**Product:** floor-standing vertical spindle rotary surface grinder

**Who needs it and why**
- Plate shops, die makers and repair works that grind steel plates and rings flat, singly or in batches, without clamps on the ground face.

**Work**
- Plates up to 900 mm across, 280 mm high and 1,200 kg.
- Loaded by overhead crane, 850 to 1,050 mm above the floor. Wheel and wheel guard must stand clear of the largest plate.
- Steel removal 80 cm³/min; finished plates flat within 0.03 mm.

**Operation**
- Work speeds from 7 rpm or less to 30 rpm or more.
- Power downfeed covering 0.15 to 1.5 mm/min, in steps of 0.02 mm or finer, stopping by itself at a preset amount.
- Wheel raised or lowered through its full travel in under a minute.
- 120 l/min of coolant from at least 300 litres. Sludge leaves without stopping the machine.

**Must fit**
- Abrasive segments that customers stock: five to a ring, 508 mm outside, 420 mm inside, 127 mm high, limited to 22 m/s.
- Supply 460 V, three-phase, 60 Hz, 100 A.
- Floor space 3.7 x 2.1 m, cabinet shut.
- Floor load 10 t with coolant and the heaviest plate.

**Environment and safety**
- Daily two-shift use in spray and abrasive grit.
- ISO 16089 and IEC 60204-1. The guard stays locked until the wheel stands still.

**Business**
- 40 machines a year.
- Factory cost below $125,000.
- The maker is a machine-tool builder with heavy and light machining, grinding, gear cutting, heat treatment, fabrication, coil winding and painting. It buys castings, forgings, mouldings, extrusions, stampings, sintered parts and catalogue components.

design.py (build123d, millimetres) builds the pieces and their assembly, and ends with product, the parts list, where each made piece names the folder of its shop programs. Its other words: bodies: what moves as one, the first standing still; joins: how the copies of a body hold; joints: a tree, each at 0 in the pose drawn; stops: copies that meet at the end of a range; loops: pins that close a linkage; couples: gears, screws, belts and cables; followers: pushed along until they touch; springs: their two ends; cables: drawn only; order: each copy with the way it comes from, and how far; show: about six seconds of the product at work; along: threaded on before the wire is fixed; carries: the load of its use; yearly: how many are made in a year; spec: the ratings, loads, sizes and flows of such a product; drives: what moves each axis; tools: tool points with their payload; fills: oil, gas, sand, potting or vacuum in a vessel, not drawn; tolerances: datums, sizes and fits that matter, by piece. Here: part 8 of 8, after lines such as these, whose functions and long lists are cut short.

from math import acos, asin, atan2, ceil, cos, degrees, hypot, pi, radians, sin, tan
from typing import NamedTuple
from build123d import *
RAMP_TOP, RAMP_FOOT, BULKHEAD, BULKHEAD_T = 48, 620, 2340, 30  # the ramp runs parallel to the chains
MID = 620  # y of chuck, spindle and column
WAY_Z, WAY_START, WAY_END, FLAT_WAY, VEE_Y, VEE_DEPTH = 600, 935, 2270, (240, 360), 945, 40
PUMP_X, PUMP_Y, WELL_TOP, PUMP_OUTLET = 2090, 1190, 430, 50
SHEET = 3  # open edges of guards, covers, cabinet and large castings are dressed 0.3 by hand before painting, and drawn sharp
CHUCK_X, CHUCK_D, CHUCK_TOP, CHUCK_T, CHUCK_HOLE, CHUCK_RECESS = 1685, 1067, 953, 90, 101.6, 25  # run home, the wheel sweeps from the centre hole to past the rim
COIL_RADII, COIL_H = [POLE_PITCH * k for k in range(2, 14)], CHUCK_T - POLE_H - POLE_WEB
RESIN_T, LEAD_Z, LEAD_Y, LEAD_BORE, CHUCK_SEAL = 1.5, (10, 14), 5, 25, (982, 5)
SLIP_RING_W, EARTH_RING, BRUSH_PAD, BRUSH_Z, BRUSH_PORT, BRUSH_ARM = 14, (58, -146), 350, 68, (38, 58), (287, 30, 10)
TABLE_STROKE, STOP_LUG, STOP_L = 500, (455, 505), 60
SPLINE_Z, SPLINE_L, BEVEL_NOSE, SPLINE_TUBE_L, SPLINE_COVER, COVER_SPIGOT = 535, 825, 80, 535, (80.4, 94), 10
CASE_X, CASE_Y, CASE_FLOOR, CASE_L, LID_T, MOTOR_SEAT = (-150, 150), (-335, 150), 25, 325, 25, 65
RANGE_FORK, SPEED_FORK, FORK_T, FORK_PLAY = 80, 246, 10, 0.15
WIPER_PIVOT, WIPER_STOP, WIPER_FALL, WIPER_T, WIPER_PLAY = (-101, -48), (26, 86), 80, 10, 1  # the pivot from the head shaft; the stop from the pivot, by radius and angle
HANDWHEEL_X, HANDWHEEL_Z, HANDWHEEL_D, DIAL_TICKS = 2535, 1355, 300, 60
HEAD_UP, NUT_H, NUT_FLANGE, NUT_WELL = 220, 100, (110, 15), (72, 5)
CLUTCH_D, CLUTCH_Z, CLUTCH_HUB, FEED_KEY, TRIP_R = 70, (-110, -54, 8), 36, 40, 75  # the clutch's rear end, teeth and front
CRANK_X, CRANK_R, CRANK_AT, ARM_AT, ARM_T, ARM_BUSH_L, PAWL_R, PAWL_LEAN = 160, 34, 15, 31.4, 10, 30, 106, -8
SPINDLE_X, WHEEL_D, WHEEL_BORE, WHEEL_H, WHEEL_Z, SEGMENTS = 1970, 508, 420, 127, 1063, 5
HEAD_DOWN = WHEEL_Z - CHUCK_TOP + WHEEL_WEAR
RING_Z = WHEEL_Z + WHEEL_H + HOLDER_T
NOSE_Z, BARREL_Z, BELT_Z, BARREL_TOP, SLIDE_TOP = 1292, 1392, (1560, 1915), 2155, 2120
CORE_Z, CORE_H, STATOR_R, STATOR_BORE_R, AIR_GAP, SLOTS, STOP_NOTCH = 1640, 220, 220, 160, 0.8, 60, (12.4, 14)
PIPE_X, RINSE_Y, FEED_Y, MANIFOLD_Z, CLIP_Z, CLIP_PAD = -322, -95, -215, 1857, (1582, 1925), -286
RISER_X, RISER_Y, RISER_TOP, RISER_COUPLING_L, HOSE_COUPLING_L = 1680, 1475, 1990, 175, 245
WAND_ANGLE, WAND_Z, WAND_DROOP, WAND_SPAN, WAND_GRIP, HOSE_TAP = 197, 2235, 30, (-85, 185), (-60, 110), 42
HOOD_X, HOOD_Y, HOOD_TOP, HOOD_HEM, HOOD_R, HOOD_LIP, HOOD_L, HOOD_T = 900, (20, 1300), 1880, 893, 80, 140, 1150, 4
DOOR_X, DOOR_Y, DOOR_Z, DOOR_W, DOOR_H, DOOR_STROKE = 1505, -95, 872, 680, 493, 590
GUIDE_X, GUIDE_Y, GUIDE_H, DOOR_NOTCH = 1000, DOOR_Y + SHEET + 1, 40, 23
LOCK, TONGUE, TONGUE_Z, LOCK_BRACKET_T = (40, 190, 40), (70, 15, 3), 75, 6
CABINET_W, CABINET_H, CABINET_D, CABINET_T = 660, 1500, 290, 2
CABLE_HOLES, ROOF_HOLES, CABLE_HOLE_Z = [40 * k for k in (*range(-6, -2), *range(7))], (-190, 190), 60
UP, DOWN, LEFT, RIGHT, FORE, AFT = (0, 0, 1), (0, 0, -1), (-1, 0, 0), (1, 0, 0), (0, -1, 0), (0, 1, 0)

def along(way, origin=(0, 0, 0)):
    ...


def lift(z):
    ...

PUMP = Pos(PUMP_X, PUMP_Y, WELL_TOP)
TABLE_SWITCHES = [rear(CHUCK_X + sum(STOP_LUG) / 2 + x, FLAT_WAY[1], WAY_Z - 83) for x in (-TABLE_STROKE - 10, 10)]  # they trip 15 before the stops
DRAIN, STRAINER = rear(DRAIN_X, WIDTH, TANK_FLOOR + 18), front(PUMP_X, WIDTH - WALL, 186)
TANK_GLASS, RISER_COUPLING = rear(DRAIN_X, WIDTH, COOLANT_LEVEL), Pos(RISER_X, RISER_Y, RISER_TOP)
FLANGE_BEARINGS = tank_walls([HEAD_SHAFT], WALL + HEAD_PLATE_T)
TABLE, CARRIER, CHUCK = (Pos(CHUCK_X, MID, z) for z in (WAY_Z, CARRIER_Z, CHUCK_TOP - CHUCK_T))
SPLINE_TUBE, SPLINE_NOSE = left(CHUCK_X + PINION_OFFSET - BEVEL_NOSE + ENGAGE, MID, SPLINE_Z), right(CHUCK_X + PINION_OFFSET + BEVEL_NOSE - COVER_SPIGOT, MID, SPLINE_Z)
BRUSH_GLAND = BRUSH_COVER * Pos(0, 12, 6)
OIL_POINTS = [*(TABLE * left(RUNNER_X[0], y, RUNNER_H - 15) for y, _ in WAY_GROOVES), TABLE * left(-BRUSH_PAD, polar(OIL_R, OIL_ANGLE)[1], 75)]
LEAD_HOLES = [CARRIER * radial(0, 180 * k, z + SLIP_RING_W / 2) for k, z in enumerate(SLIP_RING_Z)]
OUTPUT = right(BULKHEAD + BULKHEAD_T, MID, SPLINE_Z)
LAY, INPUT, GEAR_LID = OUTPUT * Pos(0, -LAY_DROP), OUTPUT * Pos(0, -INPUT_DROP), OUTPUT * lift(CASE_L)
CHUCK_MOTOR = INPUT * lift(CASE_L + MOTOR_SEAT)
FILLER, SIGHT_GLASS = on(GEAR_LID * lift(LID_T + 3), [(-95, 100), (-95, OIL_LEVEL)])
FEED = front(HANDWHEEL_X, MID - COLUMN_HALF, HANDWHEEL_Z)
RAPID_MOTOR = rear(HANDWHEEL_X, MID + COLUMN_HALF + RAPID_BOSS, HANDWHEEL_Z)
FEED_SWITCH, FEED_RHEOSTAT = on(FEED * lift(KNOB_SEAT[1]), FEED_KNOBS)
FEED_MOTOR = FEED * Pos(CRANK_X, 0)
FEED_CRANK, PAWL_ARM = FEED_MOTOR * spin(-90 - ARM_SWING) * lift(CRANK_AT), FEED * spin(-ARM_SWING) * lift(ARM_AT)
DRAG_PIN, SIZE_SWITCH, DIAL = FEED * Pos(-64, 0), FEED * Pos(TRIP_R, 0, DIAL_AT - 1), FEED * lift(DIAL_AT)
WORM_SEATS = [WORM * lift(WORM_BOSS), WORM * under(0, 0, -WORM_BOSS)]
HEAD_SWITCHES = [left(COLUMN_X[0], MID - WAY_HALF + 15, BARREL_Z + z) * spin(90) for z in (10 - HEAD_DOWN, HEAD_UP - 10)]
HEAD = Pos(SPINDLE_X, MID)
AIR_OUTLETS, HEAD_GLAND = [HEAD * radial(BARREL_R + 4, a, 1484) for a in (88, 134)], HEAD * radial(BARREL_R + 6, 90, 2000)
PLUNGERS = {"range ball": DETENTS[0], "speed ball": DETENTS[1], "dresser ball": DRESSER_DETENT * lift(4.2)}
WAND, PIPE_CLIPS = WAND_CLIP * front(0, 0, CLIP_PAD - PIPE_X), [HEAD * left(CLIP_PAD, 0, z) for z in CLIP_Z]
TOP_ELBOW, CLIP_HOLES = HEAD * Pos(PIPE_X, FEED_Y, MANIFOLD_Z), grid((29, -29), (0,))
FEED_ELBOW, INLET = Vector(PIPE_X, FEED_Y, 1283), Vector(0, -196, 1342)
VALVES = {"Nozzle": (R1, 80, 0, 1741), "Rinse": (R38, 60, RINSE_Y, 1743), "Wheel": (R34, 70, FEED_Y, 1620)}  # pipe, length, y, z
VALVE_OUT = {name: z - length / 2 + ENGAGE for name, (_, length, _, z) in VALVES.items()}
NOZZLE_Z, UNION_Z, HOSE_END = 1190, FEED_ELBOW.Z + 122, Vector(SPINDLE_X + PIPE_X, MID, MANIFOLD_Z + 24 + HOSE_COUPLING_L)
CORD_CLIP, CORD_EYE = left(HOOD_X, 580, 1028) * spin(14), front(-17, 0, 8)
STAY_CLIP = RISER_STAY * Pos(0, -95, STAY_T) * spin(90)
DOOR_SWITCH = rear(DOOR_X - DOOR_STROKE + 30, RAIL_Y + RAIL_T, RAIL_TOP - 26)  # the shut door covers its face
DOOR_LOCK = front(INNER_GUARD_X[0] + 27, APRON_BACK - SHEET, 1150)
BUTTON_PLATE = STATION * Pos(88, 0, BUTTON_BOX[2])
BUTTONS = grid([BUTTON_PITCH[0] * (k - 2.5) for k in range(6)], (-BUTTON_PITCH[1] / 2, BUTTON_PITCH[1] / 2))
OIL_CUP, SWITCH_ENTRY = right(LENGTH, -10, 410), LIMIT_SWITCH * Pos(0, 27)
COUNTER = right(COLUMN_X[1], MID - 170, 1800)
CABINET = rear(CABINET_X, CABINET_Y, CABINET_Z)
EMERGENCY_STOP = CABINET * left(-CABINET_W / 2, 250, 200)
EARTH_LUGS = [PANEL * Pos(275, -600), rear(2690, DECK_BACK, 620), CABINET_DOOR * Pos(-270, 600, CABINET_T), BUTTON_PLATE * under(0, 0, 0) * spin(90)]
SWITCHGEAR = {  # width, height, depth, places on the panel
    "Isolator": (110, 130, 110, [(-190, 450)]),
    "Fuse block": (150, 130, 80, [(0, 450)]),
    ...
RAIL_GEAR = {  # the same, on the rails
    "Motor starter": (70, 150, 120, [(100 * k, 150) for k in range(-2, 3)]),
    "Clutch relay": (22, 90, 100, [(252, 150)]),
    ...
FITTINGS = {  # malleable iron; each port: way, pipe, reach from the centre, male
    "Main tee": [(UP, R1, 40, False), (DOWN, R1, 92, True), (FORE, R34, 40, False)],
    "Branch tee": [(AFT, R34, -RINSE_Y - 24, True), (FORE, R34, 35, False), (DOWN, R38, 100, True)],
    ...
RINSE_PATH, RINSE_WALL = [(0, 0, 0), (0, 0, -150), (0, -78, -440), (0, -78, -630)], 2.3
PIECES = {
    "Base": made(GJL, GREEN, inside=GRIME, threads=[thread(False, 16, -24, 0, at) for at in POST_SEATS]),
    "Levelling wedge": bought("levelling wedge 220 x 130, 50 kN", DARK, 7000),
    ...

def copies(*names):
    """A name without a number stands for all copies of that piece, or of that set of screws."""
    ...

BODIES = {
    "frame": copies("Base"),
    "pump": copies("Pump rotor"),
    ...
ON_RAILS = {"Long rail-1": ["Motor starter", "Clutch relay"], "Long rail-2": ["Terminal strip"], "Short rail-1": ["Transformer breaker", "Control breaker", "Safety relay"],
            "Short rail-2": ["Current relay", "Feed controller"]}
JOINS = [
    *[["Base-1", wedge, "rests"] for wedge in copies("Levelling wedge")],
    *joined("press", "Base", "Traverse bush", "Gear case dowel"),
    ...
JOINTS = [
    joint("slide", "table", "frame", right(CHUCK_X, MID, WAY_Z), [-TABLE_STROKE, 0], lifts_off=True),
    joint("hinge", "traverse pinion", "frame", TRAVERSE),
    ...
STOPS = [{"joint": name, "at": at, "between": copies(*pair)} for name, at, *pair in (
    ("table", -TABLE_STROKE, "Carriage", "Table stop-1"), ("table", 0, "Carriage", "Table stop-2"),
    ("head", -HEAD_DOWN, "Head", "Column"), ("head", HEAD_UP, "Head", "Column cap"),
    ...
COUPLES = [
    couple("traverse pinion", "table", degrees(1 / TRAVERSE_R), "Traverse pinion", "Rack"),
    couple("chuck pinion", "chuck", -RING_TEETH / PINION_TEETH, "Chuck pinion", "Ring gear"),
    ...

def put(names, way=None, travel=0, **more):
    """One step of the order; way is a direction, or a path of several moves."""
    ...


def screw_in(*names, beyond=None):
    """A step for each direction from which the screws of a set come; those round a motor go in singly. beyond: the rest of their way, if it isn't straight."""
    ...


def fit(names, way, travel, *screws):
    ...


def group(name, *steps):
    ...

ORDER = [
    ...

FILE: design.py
    group("front guard", put("Front guard"), put("Guard cheek", LEFT, 20), put("Guard brace", RIGHT, 50)), *fit("@front guard", FORE, 350, "Front guard screw"),
    *screw_in("Brace screw", beyond=[[0, 0, 150], [-600, 0, 0], [0, -600, 0]]),
    *fit("Apron cover", FORE, 30, "Apron cover screw"), *fit("Button box", FORE, 30, "Button box screw"),
    group("button plate", put("Button plate"), put("Earth stud-3", FORE, 20), put("Earth lug-4", AFT, 20), put("Earth nut-3", AFT, 20)),
    *fit("@button plate", FORE, 20, "Button plate screw"), put(["Push button", "Stop button"], FORE, 60),
    group("rail", put("Door rail"), put(["Door stop", "Door guide", "Inner guard"], UP, 120), *fit("Door switch", AFT, 20, "Door switch screw"),
          *fit("Door lock", FORE, 20, "Lock screw")), *fit("@rail", FORE, 200, "Rail screw"),
    group("door", put("Door"), put(["Door shoe", "Door handle", "Roller bracket"], FORE, 20), put("Door roller", FORE, 40), put("Roller stud", FORE, 50),
          put("Lock bracket", AFT, 20), *fit("Door tongue", UP, 20, "Tongue screw")), put("@door", UP, 100),
    # controls
    *fit(["Selector", "Selector knob"], FORE, 200, "Selector screw"), *fit(["Load meter", "Meter window"], FORE, 200, "Meter screw"),
    *fit(["Chuck control", "Control face", "Control knob"], FORE, 200, "Control screw"), *fit("Turn counter", RIGHT, 20, "Counter screw"),
    *fit(["Limit switch", "Outlet box", "Conduit tee"], FORE, 200, "Limit switch screw", "Outlet box screw", "Conduit tee screw"),
    group("cabinet", put("Cabinet"), put("Cabinet roof", UP, 40), put("Cabinet floor", DOWN, 40), put("Hinge pin half", RIGHT, 20), put("Isolator plate", RIGHT, 20),
          put("Panel nut-1", LEFT, 12), put(["Conduit gland", "Cord gland"], DOWN, 20), put("Gland nut", UP, 40), put(copies("Power gland")[:2], UP, 20), put("Power gland nut", DOWN, 40)),
    put(["Cabinet post", "Cabinet stay"], AFT, 30), put("@cabinet", AFT, 250), put("Panel washer", AFT, 320),
    group("panel", put("Cabinet panel"), put("Earth stud-2", FORE, 20)), *fit("@panel", AFT, 320, "Cabinet screw"),
    put(["Isolator", "Isolator shaft"], [[-60, 0, 0], [0, 320, 0]]), put("Isolator handle", RIGHT, 30), *fit(list(SWITCHGEAR)[1:], AFT, 320, "Switchgear screw"),
    *[step for rail, devices in ON_RAILS.items() for step in (group(rail.lower(), put(rail), put(devices, RIGHT, 600)), put(f"@{rail.lower()}", AFT, 320))],
    *fit("Wiring duct", AFT, 320, "Mounting rail screw", "Duct screw"), put("Earth lug-1", AFT, 320), put("Earth nut-2", AFT, 320), *fit("Earth lug-2", AFT, 20, "Base earth screw"),
    put(["Emergency stop", "Emergency stop disc"], RIGHT, 60), put("Panel nut-2", LEFT, 45),
    group("cabinet door", put("Cabinet door"), put("Hinge socket half", RIGHT, 20), put("Earth stud-1", AFT, 20), put(["Door seal", "Earth lug-3"], FORE, 30), put("Earth nut-1", FORE, 30),
          put(["Latch housing", "Cabinet handle"], AFT, 40), put("Latch tongue", FORE, 20)),
    put("@cabinet door", [[0, 0, 35], [16, 0, 0], [0, 50, 0]]),
]


def cable(d, finish, *through):
    return {"d": d, "finish": finish, "through": through}


def fixed(x, y, z, way):
    return ["frame", (x, y, z), way]


def in_cabinet(u, v, way, out=35):
    return fixed(*(CABINET * Pos(u, v, out)).position, way)


def terminal(name, side, way, k=0, aside=0):
    """The upper (side 1) or lower (side -1) terminals of a device on the panel."""
    _, height, _, places = (SWITCHGEAR | RAIL_GEAR)[name]
    return in_cabinet(places[k][0] + aside, places[k][1] + side * height / 2, way)


def home(k, from_above=True):
    """The last stretch of a cable: up through hole k in the cabinet's floor, to the terminal strip."""
    u, below = CABLE_HOLES[k], -CABINET_H / 2 - 40
    come = in_cabinet(u, below, DOWN, -70) if from_above else in_cabinet(400, below - 300 + 22 * k, RIGHT, 100)
    return [come, in_cabinet(u, below, UP, CABLE_HOLE_Z), in_cabinet(u, below + 70, UP, CABLE_HOLE_Z), terminal("Terminal strip", -1, UP, aside=u)]


def oil_line(k):
    """From the filter's manifold, through the carriage's end wall and ribs, to a metering unit."""
    end = (OIL_POINTS[k] * lift(24)).position
    side, level = ((-1, 0), (1, -1), (1, 1), (0, 1))[k]
    start = [["table", (x, MID + 8 * side, WAY_Z + 66 + 5 * level), RIGHT] for x in (HOOD_X, HOOD_X + 50)]
    rib = [["table", (HOOD_X + HOOD_T + 196, MID + 160 * side, WAY_Z + 85 + 5 * level), (0.6, 0.8 * side, 0)]] * abs(side)
    return cable(4, "copper", *start, *rib, ["table", end, RIGHT])


def coil_lead(k, r, y):
    """From slip ring k, up the carrier's bore and along the channel, to the coil at radius r."""
    hole, x = Plane(LEAD_HOLES[k]), CHUCK_X + (8 * k - 4)
    return cable(3, RUBBER, *[["chuck", hole.origin + hole.z_dir * out, -hole.z_dir] for out in (38, 10)], ["chuck", (x, MID + y, hole.origin.Z + 16), UP],
                 ["chuck", (CHUCK_X, MID + y, CHUCK_TOP - CHUCK_T - 8), UP], in_channel(16, y), in_channel(r, y))


def in_channel(r, y):
    return ["chuck", (CHUCK * Pos(r, y, LEAD_Z[1] - 1.6)).position, RIGHT]


# Supply: 460 V, three phases, 60 Hz, 70 A, from the works' mains through the cabinet's roof to the isolator and the fuse block; earth to panel and base.
#   Spindle starter: stator winding, 52 A, by the loop from the cabinet's roof to the head, which has a pair of cores for the winding's three thermistors.
#   When the starter drops, the spindle brake stops the wheel by direct current in that winding; only its standstill contact feeds the door lock's coil.
#   Motor starters: chuck motor 4.4 A, rapid motor 2.2 A and its brake, pump 1.5 A, traverse 1.4 A, conveyor 0.4 A, each by its own conduit from the terminal strip.
#   Each cable has an earth core; the chuck is earthed by a brush of its own, the cabinet's door and the button plate by leads.
# Control: 115 V, 13 A, from the transformer, with a breaker on each side. The safety relay drops all starters at the station's stop button or the cabinet's
#   emergency stop, and spindle, chuck and feed at the door's interlock or the current relay; table and head run only while their buttons are held.
#   The table's two end switches join the limit switch's box. The buttons, the interlock and the door lock come by the conduit round the base's right end, the selector and the
#   limit switch by the tee under the button box, the lubricator by the slack cord to the hood's junction box, the head's switches by the chuck control's cable.
# Chuck: 110 V DC, 6.7 A, from the rectifier through the current relay and the chuck control, and by the slack cord to the brushes.
#   The load meter reads one phase of the spindle through the current transformer.
# Feed: 90 V DC, 1 A, from the feed controller, set by feed switch and rheostat, to the feed motor, by the cable into the column's back.
#   The size switch gives the counter a pulse each time the dial passes zero; at the preset count it parks the feed motor, and the wheel sparks out.
# Clutch: 24 V DC, 0.6 A, from the clutch relay, by the same cable. A rapid button opens the clutch before the motor starts; when it is let go the motor's brake
#   stops the worm, and a second later the relay lifts the brake again and closes the clutch for hand and power feed.
HOSE, CONDUIT, CORD, RUBBER, FLEX = "#86665c rubber", "#5f8a78 plastic", "#d9dcb8 plastic", "black rubber", "grey plastic"
CABLES = [
    # coolant hose, the wand's hose, way oil
    cable(48, HOSE, fixed(RISER_X, RISER_Y, RISER_TOP + RISER_COUPLING_L, UP), ["head", (1660, 1010, 2520), FORE], ["head", HOSE_END, DOWN]),
    cable(8, RUBBER, ["head", (WAND * lift(WAND_SPAN[1])).position, Plane(WAND).z_dir], ["head", (1722, 378, 2040), (-0.45, 0.15, -1)],
          ["head", (TOP_ELBOW * lift(HOSE_TAP)).position, DOWN]),
    cable(5, RUBBER, ["table", (880, 855, 1345), DOWN], ["table", (892, 770, 950), (0, -0.2, -1)], ["table", (880, MID, 695), DOWN]),
    *[oil_line(k) for k in range(len(OIL_POINTS))],
    # in the chuck: from the slip rings to the winding's two ends
    coil_lead(0, COIL_RADII[0] - 3, -LEAD_Y), coil_lead(1, COIL_RADII[-1] + 3, LEAD_Y),
    # the table's end switches, under the flat way and through the front wall
    *[cable(5, RUBBER, fixed(*(at * Pos(0, -18, 20)).position, DOWN), fixed(at.position.X - 60, FLAT_WAY[1] - 20 - 8 * k, WAY_Z - 115, LEFT),
            fixed(SWITCH_ENTRY.position.X + 90, FLAT_WAY[1] - 20 - 8 * k, WAY_Z - 115, LEFT),
            *[fixed(*(SWITCH_ENTRY * Pos(6 * k - 3, 0, z)).position, FORE) for z in (-200, 0)]) for k, at in enumerate(TABLE_SWITCHES)],
    # from the hood's junction box: lubricator, brushes, slack cord
    cable(20, CONDUIT, ["table", (860, 841, 1586), FORE], ["table", (872, 668, 1470), DOWN], ["table", (872, 662, 1310), DOWN]),
    cable(12, CORD, ["table", (880, 640, 1246), DOWN], ["table", (CORD_CLIP * CORD_EYE).position, Plane(CORD_CLIP * CORD_EYE).z_dir],
          ["table", (890, 432, 630), (0, -0.2, -1)], ["table", (890, 430, 585), DOWN], ["table", (930, 440, 555), RIGHT], ["table", (1180, MID - 20, 630), (1, 0.2, 0.7)],
          *[["table", (BRUSH_GLAND * lift(z)).position, RIGHT] for z in (30, -10, 6 - BRUSH_ARM[0])]),
    cable(12, CORD, ["table", (875, 690, 1265), AFT], ["table", (880, 850, 1215), AFT], ["table", (880, 1100, 1300), AFT], ["table", (885, 1370, 1120), DOWN],
          fixed(*(STAY_CLIP * CORD_EYE).position, RIGHT), fixed(2300, 1480, 900, DOWN), *home(7, False)),
    # along the base's front: selector, limit switch, interlock, buttons, outlet
    cable(20, CONDUIT, fixed(1103, -28, 450, DOWN), fixed(1285, -22, 338, RIGHT)),
    cable(12, RUBBER, fixed(1365, -22, 370, UP), fixed(1365, -22, 400, UP)),
    cable(20, CONDUIT, fixed(1445, -22, 338, RIGHT), fixed(1665, -45, 430, (0.65, -0.1, 0.75)), fixed(1745, -90, 660, UP), fixed(1750, -123, 700, FORE)),
    cable(5, RUBBER, fixed(*(DOOR_SWITCH * Pos(0, -18, 20)).position, DOWN), fixed(GUIDE_X, -60, 842, RIGHT), fixed(2170, -60, 842, RIGHT), fixed(2170, -80, 792, LEFT), fixed(2114, -80, 783, LEFT)),
    cable(5, RUBBER, fixed(*(DOOR_LOCK * Pos(0, -LOCK[1] / 2, 20)).position, DOWN), fixed(1680, -52, 842, RIGHT), fixed(2170, -52, 842, RIGHT), fixed(2170, -74, 792, LEFT), fixed(2114, -80, 783, LEFT)),
    *[cable(5, RUBBER, *(fixed(*(BUTTON_PLATE * Pos(*at, -42)).position, way) for at, way in ((a, AFT), (b, FORE)))) for a, b in zip(BUTTONS, BUTTONS[1:])],
    cable(18, CONDUIT, fixed(2070, -123, 772, AFT), fixed(2114, -80, 775, RIGHT), fixed(2850, -56, 765, RIGHT), fixed(2905, 60, 775, AFT), fixed(2920, 1000, 775, AFT), *home(1)),
    cable(14, CONDUIT, fixed(2640, -60, 620, (0.8, 0, 0.6)), fixed(2860, -58, 745, (0.9, 0.1, 0.3)), fixed(2900, 60, 750, AFT), fixed(2895, 1080, 750, AFT), *home(2)),
    # on the column: chuck control, meter, head switches, feed
    cable(18, RUBBER, fixed(2640, 295, 1630, DOWN), fixed(2860, 300, 1575, RIGHT), fixed(2900, 450, 1700, AFT), fixed(2900, 950, 1700, AFT), fixed(2865, 1200, 1400, DOWN), *home(3)),
    cable(8, RUBBER, fixed(2640, 295, 1846, UP), fixed(2688, 295, 1895, RIGHT), fixed(2736, 295, 1846, DOWN)),
    cable(6, RUBBER, fixed(2540, 310, 1700, RIGHT), fixed(2613, 320, 1700, RIGHT)),
    *[cable(5, RUBBER, fixed(*(at * Pos(0, -13, 8)).position, FORE), *[fixed(2420, 328, z, UP) for z in (at.position.Z + 35, 1650)],
            fixed(2420, 310, 1675, UP), fixed(2444, 310, 1690, RIGHT)) for at in HEAD_SWITCHES],
    *[cable(5, RUBBER, fixed(*(at * lift(-70)).position, AFT), fixed(2685, 345, 1485, AFT), fixed(2695, 480, 1391, DOWN)) for at in (FEED_SWITCH, FEED_RHEOSTAT)],
    cable(5, RUBBER, *[fixed(*(SIZE_SWITCH * lift(z)).position, AFT) for z in (-26, -100)], fixed(2685, 345, 1485, AFT), fixed(2695, 480, 1391, DOWN)),
    cable(5, RUBBER, fixed(*(FEED * Pos(CLUTCH_D / 2, 0, CLUTCH_Z[0] + 10)).position, RIGHT), fixed(2630, 490, HANDWHEEL_Z, AFT), fixed(*(FEED_MOTOR * lift(-170)).position, FORE)),
    cable(8, RUBBER, fixed(*(COUNTER * Pos(0, -36, 25)).position, DOWN), fixed(2900, 520, 1700, AFT)),
    cable(12, FLEX, fixed(*(FEED_MOTOR * lift(-170)).position, AFT), fixed(2760, 895, 1250, AFT), fixed(2725, 1200, 1120, DOWN), *home(5)),
    # motors
    cable(32, RUBBER, terminal("Spindle starter", 1, UP), terminal("Current transformer", -1, UP)),
    cable(32, RUBBER, terminal("Current transformer", 1, UP), *[in_cabinet(ROOF_HOLES[1], CABINET_H / 2 + v, UP, CABLE_HOLE_Z) for v in (-20, 40)], fixed(2330, 1300, 2200, LEFT),
          *[["head", (HEAD_GLAND * lift(z)).position, FORE] for z in (40, -25)], ["head", (SPINDLE_X, MID + 185, CORE_Z + CORE_H + 55), DOWN]),
    cable(18, FLEX, fixed(432, 1321, 725, AFT), fixed(640, 1360, 600, RIGHT), *home(8, False)),
    cable(18, FLEX, fixed(1400, 1275, 586, AFT), fixed(1600, 1380, 560, RIGHT), *home(9, False)),
    cable(18, FLEX, fixed(PUMP_X, PUMP_Y + 75, 560, AFT), *home(10, False)),
    cable(18, FLEX, fixed(*(RAPID_MOTOR * Pos(-131, 0, 133)).position, RIGHT), fixed(2760, 1200, 1250, DOWN), *home(4)),
    cable(18, FLEX, fixed(2915, 490, 322, UP), fixed(2990, 700, 420, AFT), fixed(2960, 1120, 500, AFT), *home(0)),
    # in the cabinet
    cable(32, RUBBER, *[in_cabinet(ROOF_HOLES[0], CABINET_H / 2 + v, DOWN, CABLE_HOLE_Z) for v in (40, -20)], terminal("Isolator", 1, DOWN)),
    cable(16, RUBBER, terminal("Isolator", -1, DOWN), terminal("Fuse block", -1, UP, aside=-55)),
    cable(16, RUBBER, terminal("Fuse block", -1, DOWN, aside=55), terminal("Spindle starter", -1, UP)),
    cable(12, RUBBER, terminal("Fuse block", 1, UP, aside=30), terminal("Spindle brake", -1, UP, aside=-35)),
    cable(12, RUBBER, terminal("Spindle brake", -1, DOWN, aside=35), terminal("Spindle starter", 1, DOWN, aside=-50)),
    cable(4, RUBBER, terminal("Spindle brake", 1, UP, aside=35), in_cabinet(200, 715, LEFT, 20), *[in_cabinet(288, v, DOWN) for v in (600, -400)], terminal("Terminal strip", 1, DOWN, aside=248)),
    cable(4, RUBBER, terminal("Clutch relay", 1, UP), *[in_cabinet(274, v, DOWN) for v in (150, -400)], terminal("Terminal strip", 1, DOWN, aside=232)),
    cable(4, RUBBER, terminal("Clutch relay", -1, DOWN), *[in_cabinet(268, v, DOWN) for v in (0, -400)], terminal("Terminal strip", 1, DOWN, aside=224)),
    *[cable(8, RUBBER, terminal("Fuse block", -1, DOWN, aside=16 * (k - 2)), terminal("Motor starter", 1, DOWN, k)) for k in range(5)],
    *[cable(8, RUBBER, terminal("Motor starter", -1, DOWN, k), *[in_cabinet(12 * (k - 2), v, DOWN) for v in (5, -440)], terminal("Terminal strip", 1, DOWN, aside=20 * (k - 2))) for k in range(5)],
    cable(6, RUBBER, terminal("Motor starter", 1, UP, aside=-20), *[in_cabinet(-266, v, DOWN) for v in (150, -400)], terminal("Transformer breaker", -1, UP)),
    cable(6, RUBBER, terminal("Transformer breaker", 1, UP), terminal("Transformer", -1, UP, aside=-55)),
    cable(4, RUBBER, terminal("Current transformer", -1, DOWN, aside=28), *[in_cabinet(280, v, DOWN) for v in (520, -400)], terminal("Terminal strip", 1, DOWN, aside=240)),
    cable(6, RUBBER, terminal("Transformer", -1, DOWN, aside=-15), terminal("Control breaker", 1, DOWN, aside=-10)),
    cable(4, RUBBER, terminal("Control breaker", -1, DOWN, aside=10), terminal("Safety relay", -1, UP, aside=-12)),
    cable(4, RUBBER, terminal("Control breaker", 1, UP, aside=10), in_cabinet(0, -255, LEFT, 85), terminal("Rectifier", -1, UP, aside=-80)),
    cable(6, RUBBER, fixed(*(EMERGENCY_STOP * lift(-45)).position, LEFT), *[in_cabinet(-262, v, DOWN, 200) for v in (190, -200)], terminal("Safety relay", 1, DOWN, aside=-14)),
    cable(4, RUBBER, terminal("Safety relay", 1, UP), in_cabinet(0, -280, LEFT, 85), terminal("Current relay", 1, DOWN, aside=-12)),
    *[cable(4, RUBBER, terminal("Rectifier", -1, DOWN, aside=u), terminal(name, 1, DOWN, aside=10)) for name, u in (("Current relay", -38), ("Feed controller", 35))],
    *[cable(6, RUBBER, terminal(name, -1, DOWN, aside=u), terminal("Terminal strip", 1, DOWN, aside=RAIL_GEAR[name][3][0][0] + u))
      for name, u in (("Control breaker", -10), ("Safety relay", 12), ("Current relay", 0), ("Feed controller", 0))],
    cable(10, "green plastic", *[in_cabinet(ROOF_HOLES[0], CABINET_H / 2 + v, DOWN, CABLE_HOLE_Z) for v in (40, -60)], *[in_cabinet(-292, v, DOWN, 20) for v in (540, -420)],
          terminal("Terminal strip", 1, DOWN, aside=-256)),
    cable(10, "green plastic", terminal("Terminal strip", -1, DOWN, aside=255), fixed(*(EARTH_LUGS[0] * Pos(0, -28, 3)).position, UP)),
    # the door's earth lead stands in a tall bow beside the hinges, which takes the door's whole swing
    cable(5, "green plastic", terminal("Terminal strip", 1, UP, aside=-250), in_cabinet(-280, -260, AFT, 165), ["cabinet door", (EARTH_LUGS[2] * Pos(0, -28, 4)).position, DOWN]),
    cable(10, "green plastic", fixed(*(EARTH_LUGS[1] * Pos(0, -28, 3)).position, DOWN), *home(6)),
    cable(4, "green plastic", fixed(*(EARTH_LUGS[3] * Pos(0, -28, 4)).position, RIGHT), fixed(2070, -123, 772, AFT)),
]


def coolant_flow(name, mouth, opened, shut):
    """From the hose through one of the head's three valves."""
    lever = f"{name.lower()} lever"
    return {"of": "water", "bar": 1, "in": HOSE_END - (0, 0, 5), "out": mouth.position, "open": {lever: opened}, "shut": {lever: shut}, "bore": int(VALVES[name][0] - 10)}


product = {
    "name": "Vertical spindle rotary surface grinder",
    "yearly": 40,
    "pieces": {name: piece if "bought" in piece else {"folder": name.lower().replace(" ", "_"), **piece} for name, piece in PIECES.items()},
    "bodies": BODIES,
    "joins": JOINS,
    "joints": JOINTS,
    "stops": STOPS,
    "couples": COUPLES,
    "loops": [  # each fork runs in its cluster's groove
        {"between": ["range rod", "range cluster"], "at": (OUTPUT * lift(RANGE_FORK + FORK_T / 2)).position, "axis": RIGHT},
        {"between": ["speed rod", "speed cluster"], "at": (INPUT * lift(SPEED_FORK + FORK_T / 2)).position, "axis": RIGHT},
        {"between": ["pawl arm", "feed crank"], "type": "slot", "at": (FEED_CRANK * Pos(CRANK_R, 0, 21)).position, "axis": FORE, "along": Plane(PAWL_ARM).x_dir},
    ],
    "followers": [{"joint": "pawl", "between": copies("Pawl", "Ratchet wheel", "Pawl lifter"), "toward": 1},
                  *({"joint": name, "between": BODIES[name] + copies(shaft), "toward": -1} for name, shaft in zip(PLUNGERS, ("Range rod", "Speed rod", "Dresser shaft")))],
    "springs": [{"copy": "Spline cover-1", "from": ["table", SPLINE_NOSE.position], "to": ["frame", (BULKHEAD, MID, SPLINE_Z)]}],
    "drives": [
        {"joint": "spindle", "by": copies("Stator", "Rotor"), "rated": 400, "peak": 800, "speed": 4320, "brake": False},  # ten-pole cage motor, 30 kW
        {"joint": "head", "by": copies("Rapid motor", "Rapid motor shaft"), "rated": 26000, "peak": 52000, "speed": 8.5, "brake": True},
        {"joint": "table", "by": copies("Traverse gearmotor", "Traverse motor shaft"), "rated": 3800, "peak": 7000, "speed": 63, "brake": False},
        {"joint": "chuck", "by": copies("Chuck motor", "Chuck motor shaft"), "rated": 1550, "peak": 3100, "speed": 70, "brake": False},  # in the third speed, as drawn
        {"joint": "conveyor", "by": copies("Conveyor gearmotor", "Conveyor motor shaft"), "rated": 200, "peak": 350, "speed": 12, "brake": False},
        {"joint": "feed crank", "by": copies("Feed motor", "Feed motor shaft"), "rated": 5, "peak": 10, "speed": 810, "brake": False},
        {"joint": "pump", "by": copies("Pump", "Pump rotor"), "rated": 2, "peak": 4, "speed": 20700, "brake": False},
    ],
    "tools": [{"on": "Chuck body-1", "at": [CHUCK_X, MID, CHUCK_TOP], "payload_kg": 1360},
              {"on": "Wheel ring-1", "at": [SPINDLE_X, MID, RING_Z], "payload_kg": 15}],
    "carries": [{"on": ["Chuck body-1"], "newtons": 13300}],
    "fills": [{"in": "Base-1", "of": "water", "litres": 380}, {"in": "Gear case-1", "of": "mineral oil", "litres": 13}, {"in": "Carriage-1", "of": "mineral oil", "litres": 7}],
    "tolerances": {"together": [["Chuck carrier", "Chuck plate"], ["Chuck plate", "Chuck body"], ["Chuck carrier", "Chuck body"], ["Carriage", "Rack"],
                                ["Carriage", "Thrust ring"], ["Gear case", "Gear lid"], ["Base", "Gear case"]]},
    "cables": CABLES,
    "order": ORDER,
    "show": [
        {"move": {"table": -TABLE_STROKE, "head": 150, "wiper": WIPER_FALL}, "seconds": 1.2},  # out, to be loaded
        {"move": {"table": 0}, "seconds": 1},
        {"move": {"door": -DOOR_STROKE, "head": -80}, "seconds": 1},  # rapid approach
        {"move": {"head": -90, "spindle": 1080, "chuck": -120, "conveyor": -180, "pump": 1440, "feed crank": 720, "handwheel": 36}, "seconds": 1.6, "steady": True},  # grinding
        {"move": {"head": 0, "spindle": 1800, "chuck": -210}, "seconds": 1.5, "steady": True},  # the head rises while wheel and chuck run down
        {"move": {"door": 0}, "seconds": 0.7},
    ],

    "spec": {
        "grams": 7190000,
        "loads": [{"on": "Chuck body-1", "newtons": 4000, "way": DOWN, "at": [SPINDLE_X + WHEEL_BORE / 2, MID, CHUCK_TOP]},  # the wheel's thrust and drag
                  {"on": "Chuck body-1", "newtons": 1700, "way": AFT, "at": [SPINDLE_X + WHEEL_BORE / 2, MID, CHUCK_TOP]},
                  {"joint": "conveyor", "newton_metres": 200}],
        "size": [3300, 1875, 2425],
        "work": [{"drive": name, "by": "motor", "out": name, "travel": travel, "newtons": force, "rated": rated} for name, travel, force, rated in (
            ("head", HEAD_DOWN + HEAD_UP, 4000, 26000),
            ("table", TABLE_STROKE, 1300, 3800))],  # the load's share of the friction on the ways
        "flows": [{"of": "water", "bar": 1, "in": (PUMP * lift(-266)).position, "out": (RISER_COUPLING * lift(RISER_COUPLING_L - 5)).position, "bore": 16},
                  coolant_flow("Nozzle", HEAD * Pos(PIPE_X, 0, NOZZLE_Z) * along(FITTINGS["Nozzle"][1][0]) * lift(45), 0, 90),
                  coolant_flow("Rinse", HEAD * Pos(PIPE_X, RINSE_Y, VALVE_OUT["Rinse"] + 5) * Pos(*RINSE_PATH[-1]), 90, 0),
                  coolant_flow("Wheel", HEAD * Pos(INLET.X, INLET.Y, NOSE_Z - 5), 15, -75)],
        "volts": 460,
        "watts": 36000,
        "mates": [["Column-1", "IEC 90 B5 bell", RAPID_MOTOR.position, AFT], ["Gear lid-1", "IEC 112 B5 input", CHUCK_MOTOR.position, RIGHT],
                  ["Head plate-1", "UCF 210 frame", FLANGE_BEARINGS[0].position, AFT], ["Button plate-1", "30 hole", (BUTTON_PLATE * Pos(*BUTTONS[0], SHEET)).position, FORE],
                  ["Column-1", "housing seat 7305", WORM_SEATS[0].position, FORE], ["Gear case-1", "housing seat 6208", (OUTPUT * lift(CASE_FLOOR)).position, RIGHT],
                  ["Gear lid-1", "housing seat 6205", GEAR_LID.position, LEFT], ["Base-1", "G1 port", DRAIN.position, AFT], ["Gear lid-1", "G1/2 port", FILLER.position, RIGHT]],
    },
}
